We need a new head for our 22 mm selector switches: a lit, blue, three-position one that the operator turns 45 degrees left or right (within 3 degrees) and that goes back to the middle by itself when let go. Machine builders ask for it on food and packaging lines, where people jog a drive in gloves and the panel is hosed down every shift. Position has to be readable with the lamp on or off, and the front ring should look like bright metal, as on our push buttons. It's a mid-priced product, about 200,000 a year.

It goes in the standard D22 hole, 22.3 to 22.7 mm with the notch, in panels of 1 to 6 mm, with neighbours on a 30 x 50 mm pitch. Keep it within 30 mm ahead of the panel. Behind, it takes our existing collar, which latches on an upper and a lower lug inside a 22 mm circle, ending 17 mm behind the panel face, and pulls with up to 300 N. The collar carries an LED on the axis, which wants a clear way of at least 7 mm up to the handle, and a contact block each side. Their plungers sit 8 mm off the axis, need 3 to 4.5 mm of travel and push back with 10 N. Only the block on the side you turn to may work.

Turning should take no more than 0.4 N m. It should survive 2 N m against the stops, a 200 N shove, and 50 N of pull or sideways load. I want IP66 and IP69K at the front, -25 to 60 °C, and 300,000 operations. We have our own moulding and assembly shop and a toolroom that turns and mills, plus regular suppliers for stampings, extrusions, castings, sintered parts, springs, rubber, plating and standard hardware.

**Design reasoning**

**What the panel leaves us**

The 30 mm pitch limits the bezel and the sweep of the handle. I take 29 mm for the bezel and 28.2 mm for the grip's length, so neighbours clear in every position. Behind the panel everything lives inside a 22 mm shank, with light down the middle.

That gives nested layers. An 8 mm light bore is on the axis, then comes a turning sleeve 14 mm across, then a ring of space for return parts and pushers, then the shell. The shell is only about 1 mm thick at the neck. All positions below are measured from the panel face, forward positive.

**One metal shell, bezel included**

A plated plastic bezel on a plastic body would look right and weigh less. But if the lower lug takes the whole 300 N, it bears on about 23 mm², or 13 MPa, day and night at up to 60 °C. Plastic relaxes under that and the panel gasket goes slack. A separate metal bezel adds a joint to seal, and the gasket already takes the width out to a rim 0.6 mm thick.

So bezel, shank and lugs are one zinc die casting, chromed. At this volume the tool pays, and two slides form the latch neck. One chucking then bores the front to 25.8 mm and cuts a groove. That single bore locates the spring cap and is the running face for the handle's seal.

The casting also carries a key at twelve o'clock, which enters the hole's notch. Without it, only the collar's grip would keep the head from turning in the panel at 2 N m, and the fitter would have to set the pointer upright. The key is 3 mm wide and ends 0.8 mm behind the panel face, so it stays clear of the collar on a 1 mm panel. In the widest hole, with the shank resting on the bottom edge, it still overlaps the notch's side by 0.7 mm. At 2 N m it takes 2,000 / 11.9 = 168 N on 0.7 x 0.8 mm, which is 300 MPa with no help from the collar. Die-cast zinc yields in compression at about 400 MPa, but mild steel sheet at about 235, so the panel's edge may dent first.

**Coming back to the middle**

A torsion spring with its legs astride a post is the obvious choice, and it fits. With 1.2 mm wire, 15.8 mm mean diameter and five coils it gives 190,000 x 2.07 / (10.8 x 15.8 x 5) = 461 N mm per turn, so 80 degrees of winding gives 100 N mm at centre. It must be wound while it is fitted, though, and it does nothing to hold the rotor back against the contact blocks.

I use a compression spring on a non-turning index ring instead. The ring has two V ramps, and two round-nosed followers on the rotor sit in them. Turning lifts the ring 3.4 mm over 45 degrees. The parts drop in from the front, and the spring also presses the rotor rearward.

The spring is stainless, 17 mm outside, 1.2 mm wire, 2.5 active coils and 24 mm free. Its rate is 70,000 x 2.07 / (8 x 15.8³ x 2.5) = 1.84 N/mm. Fitted at 11.3 mm it gives 23 N, and at full turn, 7.9 mm, 30 N. It is solid at 5.4 mm.

At the followers' mean radius, 7.9 mm, the ramps stand at about 29 degrees. With friction of 0.1 the ramps return 23.4 x 7.9 x tan(28.7 - 5.7) = 78 N mm. Thrust friction takes 14, which leaves 64 N mm. At a friction of 0.15 the same sum leaves 47.

**Working one block and not the other**

A face cam could simply push two plungers out, but it relies on the block's spring to bring them back. With no block fitted, a pusher would hang out. I cut a closed track in each side of the rotor, with a level part and a ramp, one the mirror image of the other. A pin on each pusher runs in it. Turning right drives the right pusher out 3.9 mm while the left pin stays in the level part, and the far wall of the track draws the pusher back.

The pushers slide in grooves in the casting. One shape serves both sides.

**Stops ahead of the cam ends**

The ramps and tracks are laid out over 60 degrees, so the stops must act first. The followers do this job too: at 45 degrees they meet the flanks of two lands cast in the body. At 2 N m, each follower takes 2,000 / 7.95 / 2 = 126 N. The shorter one bears on about 1.5 x 3.7 mm, which is 23 MPa and easy for acetal.

**The lit handle**

The handle is translucent blue polycarbonate, with a hollow blade standing 16 mm ahead of the bezel for gloved fingers. The pointer is opaque white polycarbonate, moulded first, with the handle moulded over it. At the blade's front, 1.1 mm of blue wall runs unbroken beneath it, so the stripe opens no leak.

The hub is split into two arms that snap into windows in the rotor. Six keys carry the torque, so the barbs don't. Their unequal widths let the handle enter only with the pointer upright. A 200 N shove goes through the hub's shoulder into the rotor's end, on about 11 mm² between the key notches: 18 MPa.

A 50 N side load at the tip is held by two bearings about 25 mm apart. The front one, in the cap, takes 50 x 42.3 / 25.2 = 84 N.

**Keeping jets out without killing the return**

An O-ring in the 2 mm gap between skirt and bore is cheap. But even at 0.3 N per mm round the 81 mm bore it presses with 24 N and drags 0.3 x 24 x 12.9 = 93 N mm greased. That beats the return torque.

I use a chloroprene U-ring that grips the handle's skirt and wipes the bore with one thin lip. It opens forward, so a jet spreads it. I estimate 2 N of lip force in all, so it drags 8 N mm greased and 26 if washed dry (friction 1.0).

The panel gasket is an L-shaped chloroprene ring. Its web is cut away round the key, and the cut takes 0.2 mm off the bead's inner side only where the bead spans the hole's notch. Its bead stands 0.4 mm proud of the bezel's rim, so metal meets panel at 20% squeeze however hard the collar pulls.

**How the rest is made**

The rotor is black acetal, moulded on a core pin with two side slides. Each slide forms one track and one window. Index ring, cap and pushers are nylon 6, a different resin from the mouldings they rub on. Ring and cap are straight-pull mouldings, and the pushers are moulded with the pin along the pull. Both seals are compression moulded.

The only bought part is a stainless flat-wire snap ring, 1.5 x 1.2 mm, in the bezel's groove.

**Putting it together from the front**

1. Lay a pusher's pin in each greased track and slide rotor and pushers into the body. A step in the floor at six o'clock passes only the shorter follower. A reversed rotor stands 1.1 mm proud and the snap ring won't go in.
2. Drop in index ring, spring and cap. Press the cap down and fit the snap ring through a sleeve that guards the seal's bore.
3. Stretch the seal on the handle's skirt and snap the handle in.
4. Stretch the gasket over the shank, with its cut on the key.

**Check against the brief**

- Positions, within 3 degrees: 45 degrees each way on nominal sizes, with about 1 degree of slack at centre. Half of that slack leaves 2.5 degrees, or 0.35 mm at the stops, for the tolerances of casting and rotor, which are still to be added up.
- Unaided return: met by calculation at room temperature, 47 N mm against 26 in the poor case, or an estimated 32 if the seal is also at its tightest sizes. The drag of cold, stiff rubber at -25 °C is to be worked out and tested, and the lip made thinner if it holds the handle.
- Readable lit and unlit, bright metal front: met, by the opaque pointer and the chromed casting.
- D22 hole, panels of 1 to 6 mm, pitch: met, with a 22 mm shank, a key that fits the notch and a 29 mm bezel.
- Ahead of panel, 30 mm: met, 26 mm.
- Collar: lugs end at 17 mm and lie inside the 22 mm circle, at 21.7 mm, met. Holding 300 N is to be tested, once the stress at the lugs' roots is worked out against zinc's creep at 60 °C.
- Light way, 7 mm: met, 8 mm at the narrowest.
- Plunger travel, 3 to 4.5 mm: met, 3.9 mm, or 4.15 with the pin's play, one side only. The pushers' feet reach from 7.15 to 9.5 mm off the axis, over plungers at 8.
- Turning torque, 0.4 N m: met by calculation. Spring and ramps take 0.16, thrust friction 0.02, the block 0.06 and the seal 0.01, together 0.25 N m; about 0.30 with poor grease and a dry seal.
- 2 N m, 200 N and 50 N: stresses are low where worked, except at the panel key, which bears 300 MPa in the worst hole and must stand taller to spare a mild steel panel (not in the model yet); the snap arms under pull, the panel's edge beside the key and the whole load path are to be tested.
- IP66, IP69K, temperature range and 300,000 operations: to be tested.
- Mid price: not costed; pieces, tools and assembly are to be priced before release.

The weak spots are known. At the corners of the hole's notch the gasket's bead reaches only 0.7 to 0.85 mm past the edge, and about 0.3 mm if the notch is cut to its upper limits, and a 29 mm bezel has no room for more. This stays open: the jet test must include that notch, and if it leaks, the buyer must be asked for a wider pitch to take a larger bezel. A seal washed dry uses up over half of the worst-case return torque. Polycarbonate cracks in solvents and is attacked by the alkaline cleaners common on food lines. Mild soap is safe, but the buyer has yet to say what is used; if it is harsher, handle and pointer need another resin. A worn head is replaced whole.

design.py (build123d, millimetres) builds the pieces and their assembly, and ends with product, the parts list, where each made piece names the folder of its shop programs. Its other words: bodies: what moves as one, the first standing still; joins: how the copies of a body hold; joints: a tree, each at 0 in the pose drawn; flexible: thin and springy; stops: copies that meet at the end of a range; followers: pushed along until they touch; springs: their two ends; order: each copy with the way it comes from, and how far; show: about six seconds of the product at work; stands: false if it is held, hung or bolted down; mounted: what a wall, door or bench holds; pushed: stays until it is moved on; part_of: the larger machine; yearly: how many are made in a year; spec: the ratings, loads, sizes and flows of such a product; turn: leaves its place by turning.

FILE: design.py
"""Illuminated 22 mm selector switch head: three positions, spring return to centre."""
from math import atan, cos, radians, sin, tan

from build123d import *

# Z is the switch axis, zero at the bezel's rear rim and positive toward the operator; Y is twelve o'clock.

THROW = 45  # degrees to each side
STROKE, LIFT = 3.9, 3.4  # of a pusher and of the index ring at full throw
RAMP_SPAN = 60  # degrees, so that the stops act before a ramp ends
FIT, RUN, PLAY, GAP = 0.05, 0.1, 0.15, 0.2  # a side, where pieces locate, run, guide and only pass
DRAFT, FILLET = 1, 0.4
SLOPE = tan(radians(DRAFT))

# Bezel, cast in one with the body
BEZEL_R, BEZEL_FRONT_R, BEZEL_H, BEZEL_EDGE = 14.5, 14.25, 10, 0.2
GLAND_R, CUP_Z = 12.9, 3.2  # one bore locates the cap and takes the seal
LEAD_W, LEAD_H = 0.15, 0.4  # lead-ins for the seal and the gasket
MOUTH_R, SHOULDER_Z = 13.9, 1.6  # gasket recess
NOTCH_W, NOTCH_H = 2.2, 1
CLIP_R, CLIP_W, CLIP_T, CLIP_GAP, CLIP_Z, CLIP_GROOVE_W = 13.4, 1.5, 1.2, 5, 4.5, 1.3  # retaining ring
CLIP_GROOVE_Z = CLIP_Z + CLIP_T - CLIP_GROOVE_W
GLAND_BORE = [(GLAND_R, BEZEL_H - LEAD_H), (GLAND_R, CLIP_Z + CLIP_T), (CLIP_R, CLIP_Z + CLIP_T),
              (CLIP_R, CLIP_GROOVE_Z), (GLAND_R, CLIP_GROOVE_Z), (GLAND_R, CUP_Z), (0, CUP_Z)]

# Body. Its shank fits the IEC 60947-5-1 D22 panel hole, 22.3 to 22.7, in panels of 1 to 6.
SHANK_R, SHANK_END_R, NECK_Z, REAR_Z = 11, 10.9, -8, -17
PANEL_KEY_W, PANEL_KEY_R, PANEL_KEY_Z = 3, 12.4, -0.8  # enters the hole's notch, short of a 1 mm panel's back
NECK_R, NECK_W = 10, 19
PAD_R, PAD_Y = 10.3, 5
RIB_R, RIB_W, RIB_Y = 10.5, 12.6, 10
LUG_R, LUG_H, LUG_RAKE = 10.85, 1.2, 0.3
LUG_W, LUG_Y, LOW_LUG_Y = 14.2, 10.5, -2.8
BORE_R, FLOOR_Z, THRUST_R, THRUST_Z = 8.9, -15.8, 6.6, -15.6  # bore, and the collar on its floor
LAND_Z, GUIDE_R, GUIDE_W, GROOVE_R, GROOVE_W = -10.6, 8.6, 6, 9.8, 4  # pusher guides
STEP_Z = -14.5  # raised floor under the rotor's short follower

# Handle and pointer
DISC_R, DISC_EDGE_Z, DISC_CROWN_Z = 12.7, 10.5, 12
DISC_BACK_R, DISC_BACK_Z = 12.5, 9.1  # the rim tapers clear of the bezel's bore
SKIRT_R, SKIRT_IN_R, SKIRT_Z, CEILING_Z = 10.9, 9.9, 6, 9.8
BLADE_Z, FRONT_Z, FRONT_R = 10.3, 26, 54
BLADE_R, BLADE_END_W, BLADE_WAIST_W, BLADE_CORNER = 14.1, 8.6, 6.2, 2.5
BLADE_DRAFT, BLADE_EDGE = 3, 0.4
BLADE_WALL, FRONT_WALL, HOLLOW_CORNER = 1.5, 2.1, 0.7
HOLLOW_R = 9.8  # about 4 mm short of the blade at each end, so that its core draws through the skirt
POINTER_W, POINTER_T, POINTER_Y, POINTER_Z = 2.9, 1, 2.1, 12
JOURNAL_R, HUB_SLOT, ARM_Z = 6.3, 4.2, -6.5  # hub, split for the blade's core into two snap arms
KEY_R, KEY_Z = 6.15, 4.8
KEYS = [(0, 5.2), (53, 2.2), (-53, 1.2)]  # angle and width on each arm, unequal so that it fits one way only
BARB_R, BARB_W, BARB_Z, BARB_LAND, LATCH_MARGIN = 5.95, 5, -4.5, 0.4, 0.15

# Cam rotor
ROTOR_R, LIGHT_R = 7, 4
ROTOR_Z, SPIGOT_R = 8.15, 5.5
SOCKET_R, SOCKET_Z, SOCKET_CONE, CORE_TAPER = 5.3, -6.8, 1, 0.15
TRACK_R, PIN_R, PIN_Z, PIN_TAPER = 5.5, 1.1, -9.6, 3
FOLLOWER_R, NOSE_R = 8.7, 1.3
ROTOR_BORE = [(SOCKET_R + CORE_TAPER, ROTOR_Z), (SOCKET_R, SOCKET_Z),
              (LIGHT_R + CORE_TAPER, SOCKET_Z - SOCKET_CONE), (LIGHT_R, REAR_Z)]

# Index ring, spring and cap
RING_R, RING_Z, RING_H, VEE_Z, VEE_R, TAB_W, TAB_H = 8.85, -3, 7.2, -6.1, 1, 4.2, 3
ARCH_W, ARCH_Z = 6.6, -7.4  # in the ring, over each pusher
SPRING_D, SPRING_WIRE, SPRING_COILS, SPRING_FREE = 17, 1.2, 2.5, 24  # 23 N at centre, 30 N at the stops
CAP_IN_R, CAP_R, CAP_SEAT_Z, CAP_T = 8.85, 9.65, 8.3, 1.2
CAP_Z, FLANGE_Z = CAP_SEAT_Z + CAP_T, CLIP_Z - CAP_T
SPRING_FITTED = CAP_SEAT_Z - RING_Z

# Pushers and seals
PUSHER_Z, FOOT_H = -8, 1.5
SEAL_STRETCH, SEAL_LEG, HEEL_R, HEEL_H = 0.3, 0.7, 12.1, 0.6  # stretched on the skirt, the heel clears the bore
LIP_R, LIP_T, LIP_Z, ROOT_R = 13.1, 0.8, 8.8, 0.15  # the lip presses with about 2 N in all
GASKET_STRETCH, GASKET_WEB = 0.25, 0.8  # stretched on the shank, it spreads to the bezel's rim
GASKET_R, GASKET_T = 12.4, 2  # the bead, squeezed by a fifth when the bezel's rim meets the panel

UP = (Align.CENTER, Align.MIN)
DOWN = (Align.CENTER, Align.MAX)


def stand_off(radius, rise, at):
    """Axial distance from the centre of a round follower to a ramp that rises so far over the throw."""
    return radius / cos(atan(rise / (radians(THROW) * at)))


def ramp(section, rise):
    """A section (r, z) swept from three o'clock toward twelve, falling by rise over the throw."""
    with BuildPart() as helical:
        with BuildLine():
            Helix(rise * 360 / THROW, rise * RAMP_SPAN / THROW, ROTOR_R)
        with BuildSketch(Plane.XZ):
            Polygon(*[(r, -z) for r, z in section], align=None)
        sweep(is_frenet=True)
        mirror(about=Plane.XY, mode=Mode.REPLACE)
    return helical.part


def corners(sketch, *points):
    return [sketch.vertices().sort_by_distance(point)[0] for point in points]


def strip(radius, width):
    """A bar across the axis from nine to three o'clock, its ends on a circle."""
    with BuildSketch() as bar:
        Circle(radius)
        Rectangle(3 * radius, width, mode=Mode.INTERSECT)
    return bar.sketch


def rim_notches():
    # In the bezel's rear rim
    with BuildPart() as notches:
        with BuildSketch():
            with PolarLocations(BEZEL_R, 2):
                Rectangle(BEZEL_R - SHANK_R, NOTCH_W)
        extrude(amount=NOTCH_H, taper=5 * DRAFT)
    return notches.part


def panel_key(play=0):
    """The key for the notch in the panel's hole or, with play, its clearance in the gasket."""
    root_z = SHOULDER_Z + BEZEL_EDGE
    with BuildPart() as key:
        with BuildSketch(Plane.XY.offset(root_z)):
            Circle(PANEL_KEY_R + play)
            Rectangle(PANEL_KEY_W + 2 * play, BEZEL_R, align=UP, mode=Mode.INTERSECT)
        extrude(amount=PANEL_KEY_Z - root_z, taper=DRAFT)
    return key.part


def make_body(bore=GLAND_BORE):
    lug_z, recess = REAR_Z + LUG_H, (MOUTH_R - 3 * SLOPE * SHOULDER_Z, SHOULDER_Z)
    with BuildPart() as body:
        # Latch lugs for the collar, with raked front faces
        with BuildSketch(Plane.XY.offset(REAR_Z)):
            Rectangle(LUG_W, LUG_Y, align=UP)
            with Locations((0, LOW_LUG_Y)):
                Rectangle(2 * SHANK_R, SHANK_R, align=DOWN)
        extrude(amount=LUG_H + LUG_RAKE)
        with BuildSketch(Plane.XZ):
            Polygon((0, REAR_Z), (LUG_R, REAR_Z), (LUG_R, lug_z), (BORE_R, lug_z + LUG_RAKE), (0, lug_z), align=None)
        revolve(axis=Axis.Z, mode=Mode.INTERSECT)
        # Neck, with a stepped rib on top
        with BuildSketch(Plane.XY.offset(REAR_Z)):
            Circle(NECK_R)
            Rectangle(NECK_W, 2 * SHANK_R, mode=Mode.INTERSECT)
            for radius, width in ((PAD_R, NECK_W), (RIB_R, RIB_W)):
                with BuildSketch():
                    Circle(radius)
                    with Locations((0, PAD_Y)):
                        Rectangle(width, RIB_Y - PAD_Y, align=UP, mode=Mode.INTERSECT)
        extrude(amount=NECK_Z - REAR_Z)
        # Shank, panel shoulder and bezel
        with BuildSketch(Plane.XZ) as section:
            Polygon((0, NECK_Z), (BORE_R, NECK_Z - LUG_RAKE), (SHANK_END_R, NECK_Z), (SHANK_R, SHOULDER_Z), recess,
                    (MOUTH_R, 0), (BEZEL_R, 0), (BEZEL_FRONT_R, BEZEL_H), (GLAND_R + LEAD_W, BEZEL_H), *bore, align=None)
            fillet(corners(section, (BEZEL_FRONT_R, BEZEL_H), (GLAND_R, CUP_Z), (SHANK_R, SHOULDER_Z), recess), BEZEL_EDGE)
        revolve(axis=Axis.Z)
        add(rim_notches(), mode=Mode.SUBTRACT)
        add(panel_key())
        with BuildSketch(Plane.XY.offset(FLOOR_Z)):
            Circle(BORE_R)
        extrude(amount=CLIP_Z - FLOOR_Z, taper=-DRAFT, mode=Mode.SUBTRACT)
        # Two lands guide the pushers; their flanks stop the rotor's followers
        with BuildSketch(Plane.XY.offset(FLOOR_Z)):
            apex = follower_half_width(FLOOR_Z) / cos(radians(THROW))
            flank = (SHANK_R - apex) / tan(radians(THROW))
            with PolarLocations(0, 2):
                Polygon((apex, 0), (SHANK_R, -flank), (SHANK_R, flank), align=None)
            Circle(NECK_W / 2 - PLAY, mode=Mode.INTERSECT)
            Circle(ROTOR_R + GAP, mode=Mode.SUBTRACT)
        extrude(amount=LAND_Z - FLOOR_Z, taper=DRAFT)
        # A step at six o'clock holds a reversed rotor too high for the retaining ring to go in
        with BuildSketch(Plane.XZ):
            Polygon((ROTOR_R + 2 * GAP, FLOOR_Z), (BORE_R + GAP, FLOOR_Z), (BORE_R + GAP, STEP_Z),
                    (ROTOR_R + 3 * GAP, STEP_Z), align=None)
        revolve(axis=-Axis.Z, revolution_arc=180)
        # Thrust collar and rear bearing
        with BuildSketch(Plane.XY.offset(FLOOR_Z)):
            Circle(THRUST_R)
        extrude(amount=THRUST_Z - FLOOR_Z)
        with BuildSketch(Plane.XY.offset(REAR_Z)):
            Circle(SPIGOT_R + PLAY)
        extrude(amount=THRUST_Z - REAR_Z, taper=-DRAFT, mode=Mode.SUBTRACT)
        # Guides for the pushers, and grooves for their feet and the index ring's tabs
        for inner, outer, width, top in ((ROTOR_R, GUIDE_R, GUIDE_W, LAND_Z), (GUIDE_R - GAP, GROOVE_R, GROOVE_W, CLIP_Z)):
            flare = SLOPE * (top - REAR_Z)
            with BuildSketch(-Plane.XY.offset(top)):
                add(strip(outer + flare, width + 2 * flare))
                Circle(inner - flare, mode=Mode.SUBTRACT)
            extrude(amount=top - REAR_Z + PLAY, taper=DRAFT, mode=Mode.SUBTRACT)
    return body.part


def blade_outline(z, wall, radius, corner):
    """The waisted section of the blade at height z, or of its hollow."""
    inset = wall + (z - BLADE_Z) * tan(radians(BLADE_DRAFT))
    hollowing = (BLADE_END_W - BLADE_WAIST_W) / 2
    flank_r = (BLADE_R ** 2 + hollowing ** 2) / (2 * hollowing)
    with BuildSketch(Plane.XY.offset(z)) as outline:
        Circle(radius)
        with PolarLocations(BLADE_WAIST_W / 2 + flank_r, 2):
            Circle(flank_r + inset, mode=Mode.SUBTRACT)
        fillet(outline.vertices(), corner)
    return outline.sketch


def blade_form(low, high, front_z):
    """A loft between two outlines, its front arched from end to end."""
    with BuildPart() as form:
        loft([low, high])
        with BuildSketch(Plane.YZ):
            with Locations((0, FRONT_Z - FRONT_R)):
                Circle(FRONT_R - FRONT_Z + front_z)
        extrude(amount=BLADE_END_W, both=True, mode=Mode.INTERSECT)
        fillet(form.faces().sort_by(Axis.Z)[-1].edges(), BLADE_EDGE)
    return form.part


def blade(inset=0):
    """The grip, its ends and front set in by inset."""
    top = FRONT_Z + 1
    lean = (top - BLADE_Z) * tan(radians(BLADE_DRAFT))
    return blade_form(blade_outline(BLADE_Z, 0, BLADE_R - inset, BLADE_CORNER),
                      blade_outline(top, 0, BLADE_R - inset - lean, BLADE_CORNER - lean), FRONT_Z - inset)


def pointer_room():
    """The stripe over the blade's top and down its face, only part of a wall deep."""
    with BuildPart() as room:
        with BuildSketch(Plane.XY.offset(POINTER_Z)):
            with Locations((0, POINTER_Y + BLADE_R)):
                SlotOverall(2 * BLADE_R, POINTER_W, rotation=90)
        extrude(amount=FRONT_Z, taper=DRAFT / 2)
        add(blade(POINTER_T), mode=Mode.SUBTRACT)
    return room.part


def make_pointer():
    """The opaque first shot, by which the position is read against the lit handle."""
    with BuildPart() as pointer:
        add(blade())
        add(pointer_room(), mode=Mode.INTERSECT)
    return pointer.part


def drive_keys(play=0):
    """The keys on the handle's hub or, with play, their notches inside the rotor."""
    with BuildPart() as keys:
        for angle, width in KEYS:
            with BuildSketch(Plane.XY.offset(ROTOR_Z)):
                Circle(KEY_R + play)
                with PolarLocations(KEY_R, 1, start_angle=angle):
                    Rectangle(KEY_R, width + 2 * play, mode=Mode.INTERSECT)
                Circle(LIGHT_R + FILLET, mode=Mode.SUBTRACT)
            extrude(amount=KEY_Z - ROTOR_Z - 4 * play, taper=DRAFT)
        mirror(about=Plane.YZ)
    return keys.part


def light_core():
    """The way for the light through the hub, and the slot between the snap arms."""
    with BuildPart() as core:
        with BuildSketch(Plane.XY.offset(ARM_Z)):
            Circle(LIGHT_R + CORE_TAPER)
            Rectangle(HUB_SLOT, 2 * CAP_IN_R)
        extrude(amount=CEILING_Z - ARM_Z, taper=DRAFT / 2)
    return core.part


def make_handle(recess=True):
    tip_r = SOCKET_R - FIT
    with BuildPart() as handle:
        # Two barbs
        with BuildSketch(Plane.YZ):
            Polygon((0, ARM_Z), (tip_r - LEAD_W, ARM_Z), (BARB_R, BARB_Z - BARB_LAND), (BARB_R, BARB_Z), (0, BARB_Z), align=None)
        revolve(axis=Axis.Z)
        Box(2 * DISC_R, BARB_W, 2 * CEILING_Z, mode=Mode.INTERSECT)
        # Keyed hub, filling the rotor's socket; its root runs in the spring cap and bears on the rotor's end
        with BuildSketch(Plane.YZ):
            Polygon((0, ARM_Z), (tip_r, ARM_Z), (tip_r + CORE_TAPER, ROTOR_Z), (JOURNAL_R, ROTOR_Z),
                    (JOURNAL_R, CEILING_Z), (0, CEILING_Z), align=None)
        revolve(axis=Axis.Z)
        catches = handle.edges().filter_by(GeomType.CIRCLE).filter_by_position(Axis.Z, BARB_Z - FIT, BARB_Z + FIT)
        fillet(catches.group_by(SortBy.RADIUS)[0], FILLET / 2)
        add(drive_keys())
        add(light_core(), mode=Mode.SUBTRACT)
        # Domed disc, and the skirt that carries the seal
        with BuildSketch(Plane.YZ) as disc:
            with BuildLine():
                TangentArc((0, DISC_CROWN_Z), (DISC_R, DISC_EDGE_Z), tangent=(1, 0))
                Polyline((DISC_R, DISC_EDGE_Z), (DISC_BACK_R, DISC_BACK_Z), (SKIRT_R, DISC_BACK_Z), (SKIRT_R, SKIRT_Z),
                         (SKIRT_IN_R + SLOPE * (CEILING_Z - SKIRT_Z), SKIRT_Z), (SKIRT_IN_R, CEILING_Z),
                         (0, CEILING_Z), (0, DISC_CROWN_Z))
            make_face()
            fillet(corners(disc, (SKIRT_R, DISC_BACK_Z)), FILLET / 2)
        revolve(axis=Axis.Z)
        # Blade, cored from behind to take the light
        add(blade())
        add(blade_form(blade_outline(CEILING_Z, BLADE_WALL, HOLLOW_R, HOLLOW_CORNER),
                       blade_outline(FRONT_Z, BLADE_WALL, HOLLOW_R - SLOPE * (FRONT_Z - CEILING_Z), HOLLOW_CORNER),
                       FRONT_Z - FRONT_WALL), mode=Mode.SUBTRACT)
        if recess:
            add(pointer_room(), mode=Mode.SUBTRACT)
    return handle.part


NOSE_Z = VEE_Z - stand_off(NOSE_R, LIFT, ROTOR_R + PLAY)


def follower_half_width(z):
    """The followers taper with the lands' draft, so that the stops meet face to face."""
    return NOSE_R - SLOPE * (NOSE_Z - z)


def cam_track():
    """Level below three o'clock; above it a helical wall drives the pin out and a straight one draws it in."""
    front, rear, out = PIN_Z + stand_off(PIN_R, STROKE, ROTOR_R), PIN_Z - PIN_R - PLAY, ROTOR_R + GAP
    section = [(TRACK_R, REAR_Z), (out, REAR_Z), (out, front), (TRACK_R, front)]
    knee = -PIN_R / 2
    with BuildPart() as track:
        with BuildSketch(Plane.XZ):
            Polygon(*section, align=None)
        revolve(axis=-Axis.Z, revolution_arc=RAMP_SPAN)
        add(ramp(section, STROKE))
        with BuildSketch(Plane.YZ):
            Polygon((-out, rear), (knee, rear), (knee + TRACK_R * sin(radians(THROW)), rear - STROKE),
                    (out, rear - STROKE), (out, 0), (-out, 0), align=None)
        extrude(amount=SHANK_R, mode=Mode.INTERSECT)
    return track.part


def make_cam_rotor():
    root = follower_half_width(THRUST_Z)
    with BuildPart() as rotor:
        # Two followers, the one at six o'clock cut short to pass over the body's step
        with BuildSketch(Plane.XZ):
            with BuildLine():
                Polyline((-NOSE_R, NOSE_Z), (-root, THRUST_Z), (root, THRUST_Z), (NOSE_R, NOSE_Z))
                CenterArc((0, NOSE_Z), NOSE_R, 0, 180)
            make_face()
        extrude(amount=SHANK_R, both=True)
        Cylinder(FOLLOWER_R, -2 * REAR_Z, mode=Mode.INTERSECT)
        Cylinder(JOURNAL_R, -2 * REAR_Z, mode=Mode.SUBTRACT)
        with BuildSketch(Plane.XY.offset(REAR_Z)):
            Rectangle(SHANK_R, SHANK_R, align=DOWN)
        extrude(amount=STEP_Z + GAP - REAR_Z, mode=Mode.SUBTRACT)
        # Sleeve with a journal at its rear end, open for the light
        with BuildSketch(Plane.XZ):
            Polygon((SPIGOT_R, REAR_Z), (SPIGOT_R, THRUST_Z), (ROTOR_R, THRUST_Z), (ROTOR_R, ROTOR_Z), *ROTOR_BORE, align=None)
        revolve(axis=Axis.Z)
        track = cam_track()
        add(track, mode=Mode.SUBTRACT)
        mirror(track, about=Plane.YZ, mode=Mode.SUBTRACT)
        # Notches for the handle's keys, inside an unbroken wall, and windows for its barbs
        add(drive_keys(FIT), mode=Mode.SUBTRACT)
        with BuildSketch(Plane.YZ):
            with Locations((0, BARB_Z + LATCH_MARGIN)):
                RectangleRounded(BARB_W + 2 * FILLET, BARB_Z - ARM_Z + LATCH_MARGIN, FILLET, align=DOWN)
        extrude(amount=SHANK_R, both=True, mode=Mode.SUBTRACT)
    return rotor.part


def make_index_ring():
    bore_r, mean_r = ROTOR_R + PLAY, (ROTOR_R + RING_R) / 2
    with BuildPart() as ring:
        with BuildSketch(Plane.XY.offset(RING_Z)):
            add(strip(GROOVE_R, TAB_W))
            Circle(GUIDE_R, mode=Mode.SUBTRACT)
        extrude(amount=-TAB_H)
        with BuildSketch(Plane.XZ):
            Polygon((bore_r, RING_Z), (bore_r + SLOPE * RING_H, RING_Z - RING_H),
                    (RING_R - SLOPE * RING_H, RING_Z - RING_H), (RING_R, RING_Z), align=None)
        revolve(axis=Axis.Z)
        # A V of two helical ramps over each follower, its root rounded
        flank = ramp([(JOURNAL_R, LAND_Z), (CAP_R, LAND_Z), (CAP_R, VEE_Z), (JOURNAL_R, VEE_Z)], LIFT)
        for side in (flank, flank.mirror(Plane.XZ)):
            with PolarLocations(0, 2, start_angle=90):
                add(side, mode=Mode.SUBTRACT)
        fillet([ring.edges().sort_by_distance((0, y, VEE_Z))[0] for y in (mean_r, -mean_r)], VEE_R)
        # An arch over each pusher
        with BuildSketch(Plane.YZ) as arch:
            with Locations((0, ARCH_Z)):
                Trapezoid(ARCH_W, ARCH_Z - LAND_Z, 90 - DRAFT, align=DOWN)
            fillet(arch.vertices().group_by(Axis.Y)[-1], FILLET)
        extrude(amount=SHANK_R, both=True, mode=Mode.SUBTRACT)
    return ring.part


def make_pusher():
    inner_r = ROTOR_R + PLAY
    with BuildPart() as pusher:
        with BuildSketch(Plane.XY.offset(REAR_Z)):
            add(strip(GUIDE_R - PLAY, GUIDE_W - 2 * RUN))
        extrude(amount=PUSHER_Z - REAR_Z)
        # The foot that presses a contact block's plunger
        with BuildSketch(Plane.XY.offset(REAR_Z)):
            add(strip(NECK_W / 2, GROOVE_W - 2 * GAP))
        extrude(amount=FOOT_H)
        Cylinder(inner_r, -2 * REAR_Z, rotation=(0, 0, 90), mode=Mode.SUBTRACT)
        split(bisect_by=Plane.YZ)
        with BuildSketch(Plane((inner_r + PLAY, 0, PIN_Z), z_dir=(-1, 0, 0))):
            Circle(PIN_R)
        extrude(amount=inner_r - TRACK_R, taper=PIN_TAPER)
    return pusher.part


def make_return_spring():
    with BuildPart() as spring:
        with BuildSketch():
            Circle(SPRING_D / 2)
            Circle(SPRING_D / 2 - SPRING_WIRE, mode=Mode.SUBTRACT)
        extrude(amount=SPRING_FITTED)
    return spring.part


def make_spring_cap():
    bore_r, flange_r, lean = JOURNAL_R + RUN, GLAND_R - FIT, SLOPE * (CAP_Z - CLIP_Z)
    with BuildPart() as cap:
        with BuildSketch(Plane.XZ) as section:
            Polygon((CAP_IN_R + lean, FLANGE_Z), (flange_r, FLANGE_Z), (flange_r, CLIP_Z), (CAP_R + lean, CLIP_Z),
                    (CAP_R, CAP_Z), (bore_r, CAP_Z), (bore_r, CAP_SEAT_Z), (CAP_IN_R, CAP_SEAT_Z), align=None)
            fillet(corners(section, (CAP_IN_R, CAP_SEAT_Z), (flange_r, FLANGE_Z)), FILLET / 2)
            fillet(corners(section, (CAP_R, CAP_Z), (CAP_R, CLIP_Z), (CAP_IN_R, FLANGE_Z)), FILLET)
        revolve(axis=Axis.Z)
    return cap.part


def make_retaining_ring():
    with BuildPart() as clip:
        with BuildSketch():
            Circle(CLIP_R)
            Circle(CLIP_R - CLIP_W, mode=Mode.SUBTRACT)
            Rectangle(CLIP_GAP, BEZEL_R, align=DOWN, mode=Mode.SUBTRACT)
        extrude(amount=CLIP_T)
    return clip.part


def make_rotary_seal():
    """A U-ring, open to the front, drawn free: it grips the skirt, and only its thin lip touches the bezel's bore."""
    inner, root_z = SKIRT_R - SEAL_STRETCH, SKIRT_Z + HEEL_H
    root = (inner + SEAL_LEG, root_z)
    with BuildPart() as seal:
        with BuildSketch(Plane.XZ) as section:
            Polygon((inner, SKIRT_Z), (HEEL_R, SKIRT_Z), (HEEL_R, root_z), (LIP_R, LIP_Z), (LIP_R - LIP_T, LIP_Z), root,
                    (inner + SEAL_LEG, DISC_BACK_Z), (inner, DISC_BACK_Z), align=None)
            fillet(corners(section, root, (inner, DISC_BACK_Z)), ROOT_R)
        revolve(axis=Axis.Z)
    return seal.part


def make_panel_gasket():
    """An L-ring, drawn free, wholly backed by the shoulder; its bead reaches past the D22 hole's 3.2 x 24.1 notch."""
    face_z, web_z = SHOULDER_Z - GASKET_T, SHOULDER_Z - GASKET_WEB
    inner, outer = SHANK_R - GASKET_STRETCH, MOUTH_R - GAP
    with BuildPart() as gasket:
        with BuildSketch(Plane.XZ) as section:
            Polygon((GASKET_R, face_z), (outer, face_z), (outer - LEAD_W, SHOULDER_Z), (inner, SHOULDER_Z),
                    (inner, web_z), (GASKET_R, web_z), align=None)
            fillet(corners(section, (GASKET_R, web_z), (inner, SHOULDER_Z), (outer, SHOULDER_Z)), FILLET / 2)
        revolve(axis=Axis.Z)
        add(panel_key(GAP), mode=Mode.SUBTRACT)
    return gasket.part


def on_axis(z, x=0):
    return [x, -z, BEZEL_R]


if __name__ == "__main__":
    head = Location((0, 0, BEZEL_R), (90, 0, 0))
    pusher = make_pusher()
    assembly = Compound(children=[
        head * make_body(),  # Body-1
        head * make_handle(),  # Handle-1
        head * make_pointer(),  # Pointer-1
        head * make_cam_rotor(),  # Cam rotor-1
        head * pusher,  # Pusher-1
        head * Rot(Z=180) * pusher,  # Pusher-2
        head * make_index_ring(),  # Index ring-1
        head * Pos(Z=RING_Z) * make_return_spring(),  # Return spring-1
        head * make_spring_cap(),  # Spring cap-1
        head * Pos(Z=CLIP_Z) * make_retaining_ring(),  # Retaining ring-1
        head * make_rotary_seal(),  # Rotary seal-1
        head * make_panel_gasket(),  # Panel gasket-1
    ])

FRONT, BACK = [0, -1, 0], [0, 1, 0]
product = {
    "name": "Illuminated selector switch head, 22 mm",
    "yearly": 200000,
    "part_of": "control panel selector switch, with collar, LED block and contact blocks",
    "stands": False,
    "mounted": ["Body-1"],
    "pieces": {
        # The chrome lies over copper and nickel
        "Body": {"folder": "body", "material": "zinc", "finish": "chrome"},
        "Handle": {"folder": "handle", "material": "PC", "finish": "#0060d8 clear plastic"},
        "Pointer": {"folder": "pointer", "material": "PC", "finish": "white plastic"},
        "Cam rotor": {"folder": "cam_rotor", "material": "acetal (POM)", "finish": "black plastic"},
        "Pusher": {"folder": "pusher", "material": "PA6", "finish": "grey plastic"},
        "Index ring": {"folder": "index_ring", "material": "PA6", "finish": "white plastic"},
        "Return spring": {"folder": "return_spring", "material": "stainless steel 304", "finish": "stainless steel"},
        "Spring cap": {"folder": "spring_cap", "material": "PA6", "finish": "#2060a8 plastic"},
        "Retaining ring": {"bought": "flat wire snap ring for a 26 bore, 1.5 x 1.2", "material": "stainless spring steel 301",
                           "finish": "stainless steel", "flexible": True},
        "Rotary seal": {"folder": "rotary_seal", "material": "rubber CR", "finish": "black rubber"},
        "Panel gasket": {"folder": "panel_gasket", "material": "rubber CR", "finish": "black rubber"},
    },
    "bodies": {
        "frame": ["Body-1", "Retaining ring-1", "Spring cap-1", "Return spring-1", "Panel gasket-1"],
        # The handle has half a degree of backlash each way and 0.15 of end play in the rotor
        "knob": ["Cam rotor-1", "Handle-1", "Pointer-1", "Rotary seal-1"],
        "ring": ["Index ring-1"],
        "right pusher": ["Pusher-1"],
        "left pusher": ["Pusher-2"],
    },
    "joins": [
        ["Retaining ring-1", "Body-1", "snap"], ["Handle-1", "Cam rotor-1", "snap"], ["Handle-1", "Pointer-1", "overmould"],
        ["Panel gasket-1", "Body-1", "press"],  # rubber stretched on by hand, then clamped by the panel
    ],
    "joints": [
        {"name": "turn", "type": "hinge", "on": "frame", "moves": "knob", "at": on_axis(0), "axis": BACK, "range": [-THROW, THROW]},
        {"name": "lift", "type": "slide", "on": "frame", "moves": "ring", "at": on_axis(RING_Z), "axis": FRONT, "range": [0, LIFT]},
        {"name": "right", "type": "slide", "on": "frame", "moves": "right pusher", "at": on_axis(PIN_Z, ROTOR_R), "axis": BACK, "range": [0, STROKE + PLAY]},
        {"name": "left", "type": "slide", "on": "frame", "moves": "left pusher", "at": on_axis(PIN_Z, -ROTOR_R), "axis": BACK, "range": [0, STROKE + PLAY]},
    ],
    "stops": [{"joint": "turn", "at": end, "between": ["Cam rotor-1", "Body-1"]} for end in (-THROW, THROW)],
    "followers": [
        {"joint": "lift", "between": ["Index ring-1", "Cam rotor-1"], "toward": -1},
        # Each pin has a few tenths of play in its track, which the contact block's spring takes up
        {"joint": "right", "between": ["Pusher-1", "Cam rotor-1"], "pushed": True},
        {"joint": "left", "between": ["Pusher-2", "Cam rotor-1"], "pushed": True},
    ],
    "springs": [{"copy": "Return spring-1", "from": ["ring", on_axis(RING_Z)], "to": ["frame", on_axis(CAP_SEAT_Z)]}],
    "order": [
        {"put": ["Body-1"]},
        {"group": "cam", "steps": [
            {"put": ["Cam rotor-1"]},
            {"put": ["Pusher-1"], "from": [1, 0, 0], "travel": 10},
            {"put": ["Pusher-2"], "from": [-1, 0, 0], "travel": 10}]},
        {"put": ["@cam"], "from": FRONT, "travel": 30},
        {"put": ["Index ring-1"], "from": FRONT, "travel": 25},
        {"put": ["Return spring-1"], "from": FRONT, "travel": 20},  # goes in free, and the cap loads it
        {"put": ["Spring cap-1"], "from": FRONT, "travel": 15},
        {"put": ["Retaining ring-1"], "from": FRONT, "travel": 10},  # through a sleeve that guards the seal's bore
        {"group": "handle", "steps": [
            {"put": ["Pointer-1"]},
            {"put": ["Handle-1"], "from": BACK, "travel": 20},  # moulded on the pointer, not pushed on
            {"put": ["Rotary seal-1"], "from": BACK, "travel": 20}]},
        {"put": ["@handle"], "from": FRONT, "travel": 25},
        {"put": ["Panel gasket-1"], "from": BACK, "travel": 25},
    ],
    "show": [
        {"move": {"turn": THROW}, "seconds": 2}, {"move": {"turn": 0}, "seconds": 1},
        {"move": {"turn": -THROW}, "seconds": 2}, {"move": {"turn": 0}, "seconds": 1},
    ],
    "spec": {
        "size": [29, 43, 29], "grams": 36, "ip": 69,
        "mates": [["Body-1", "22 device"]],
        "work": [{"drive": "turn", "by": "finger", "out": side, "travel": STROKE, "newtons": 10} for side in ("right", "left")],
        "loads": [{"joint": "turn", "newton_metres": 2}, {"on": "Handle-1", "newtons": 50, "way": FRONT},
                  {"on": "Handle-1", "newtons": 200, "way": BACK}, {"on": "Handle-1", "newtons": 50, "way": [1, 0, 0]}],
    },
}
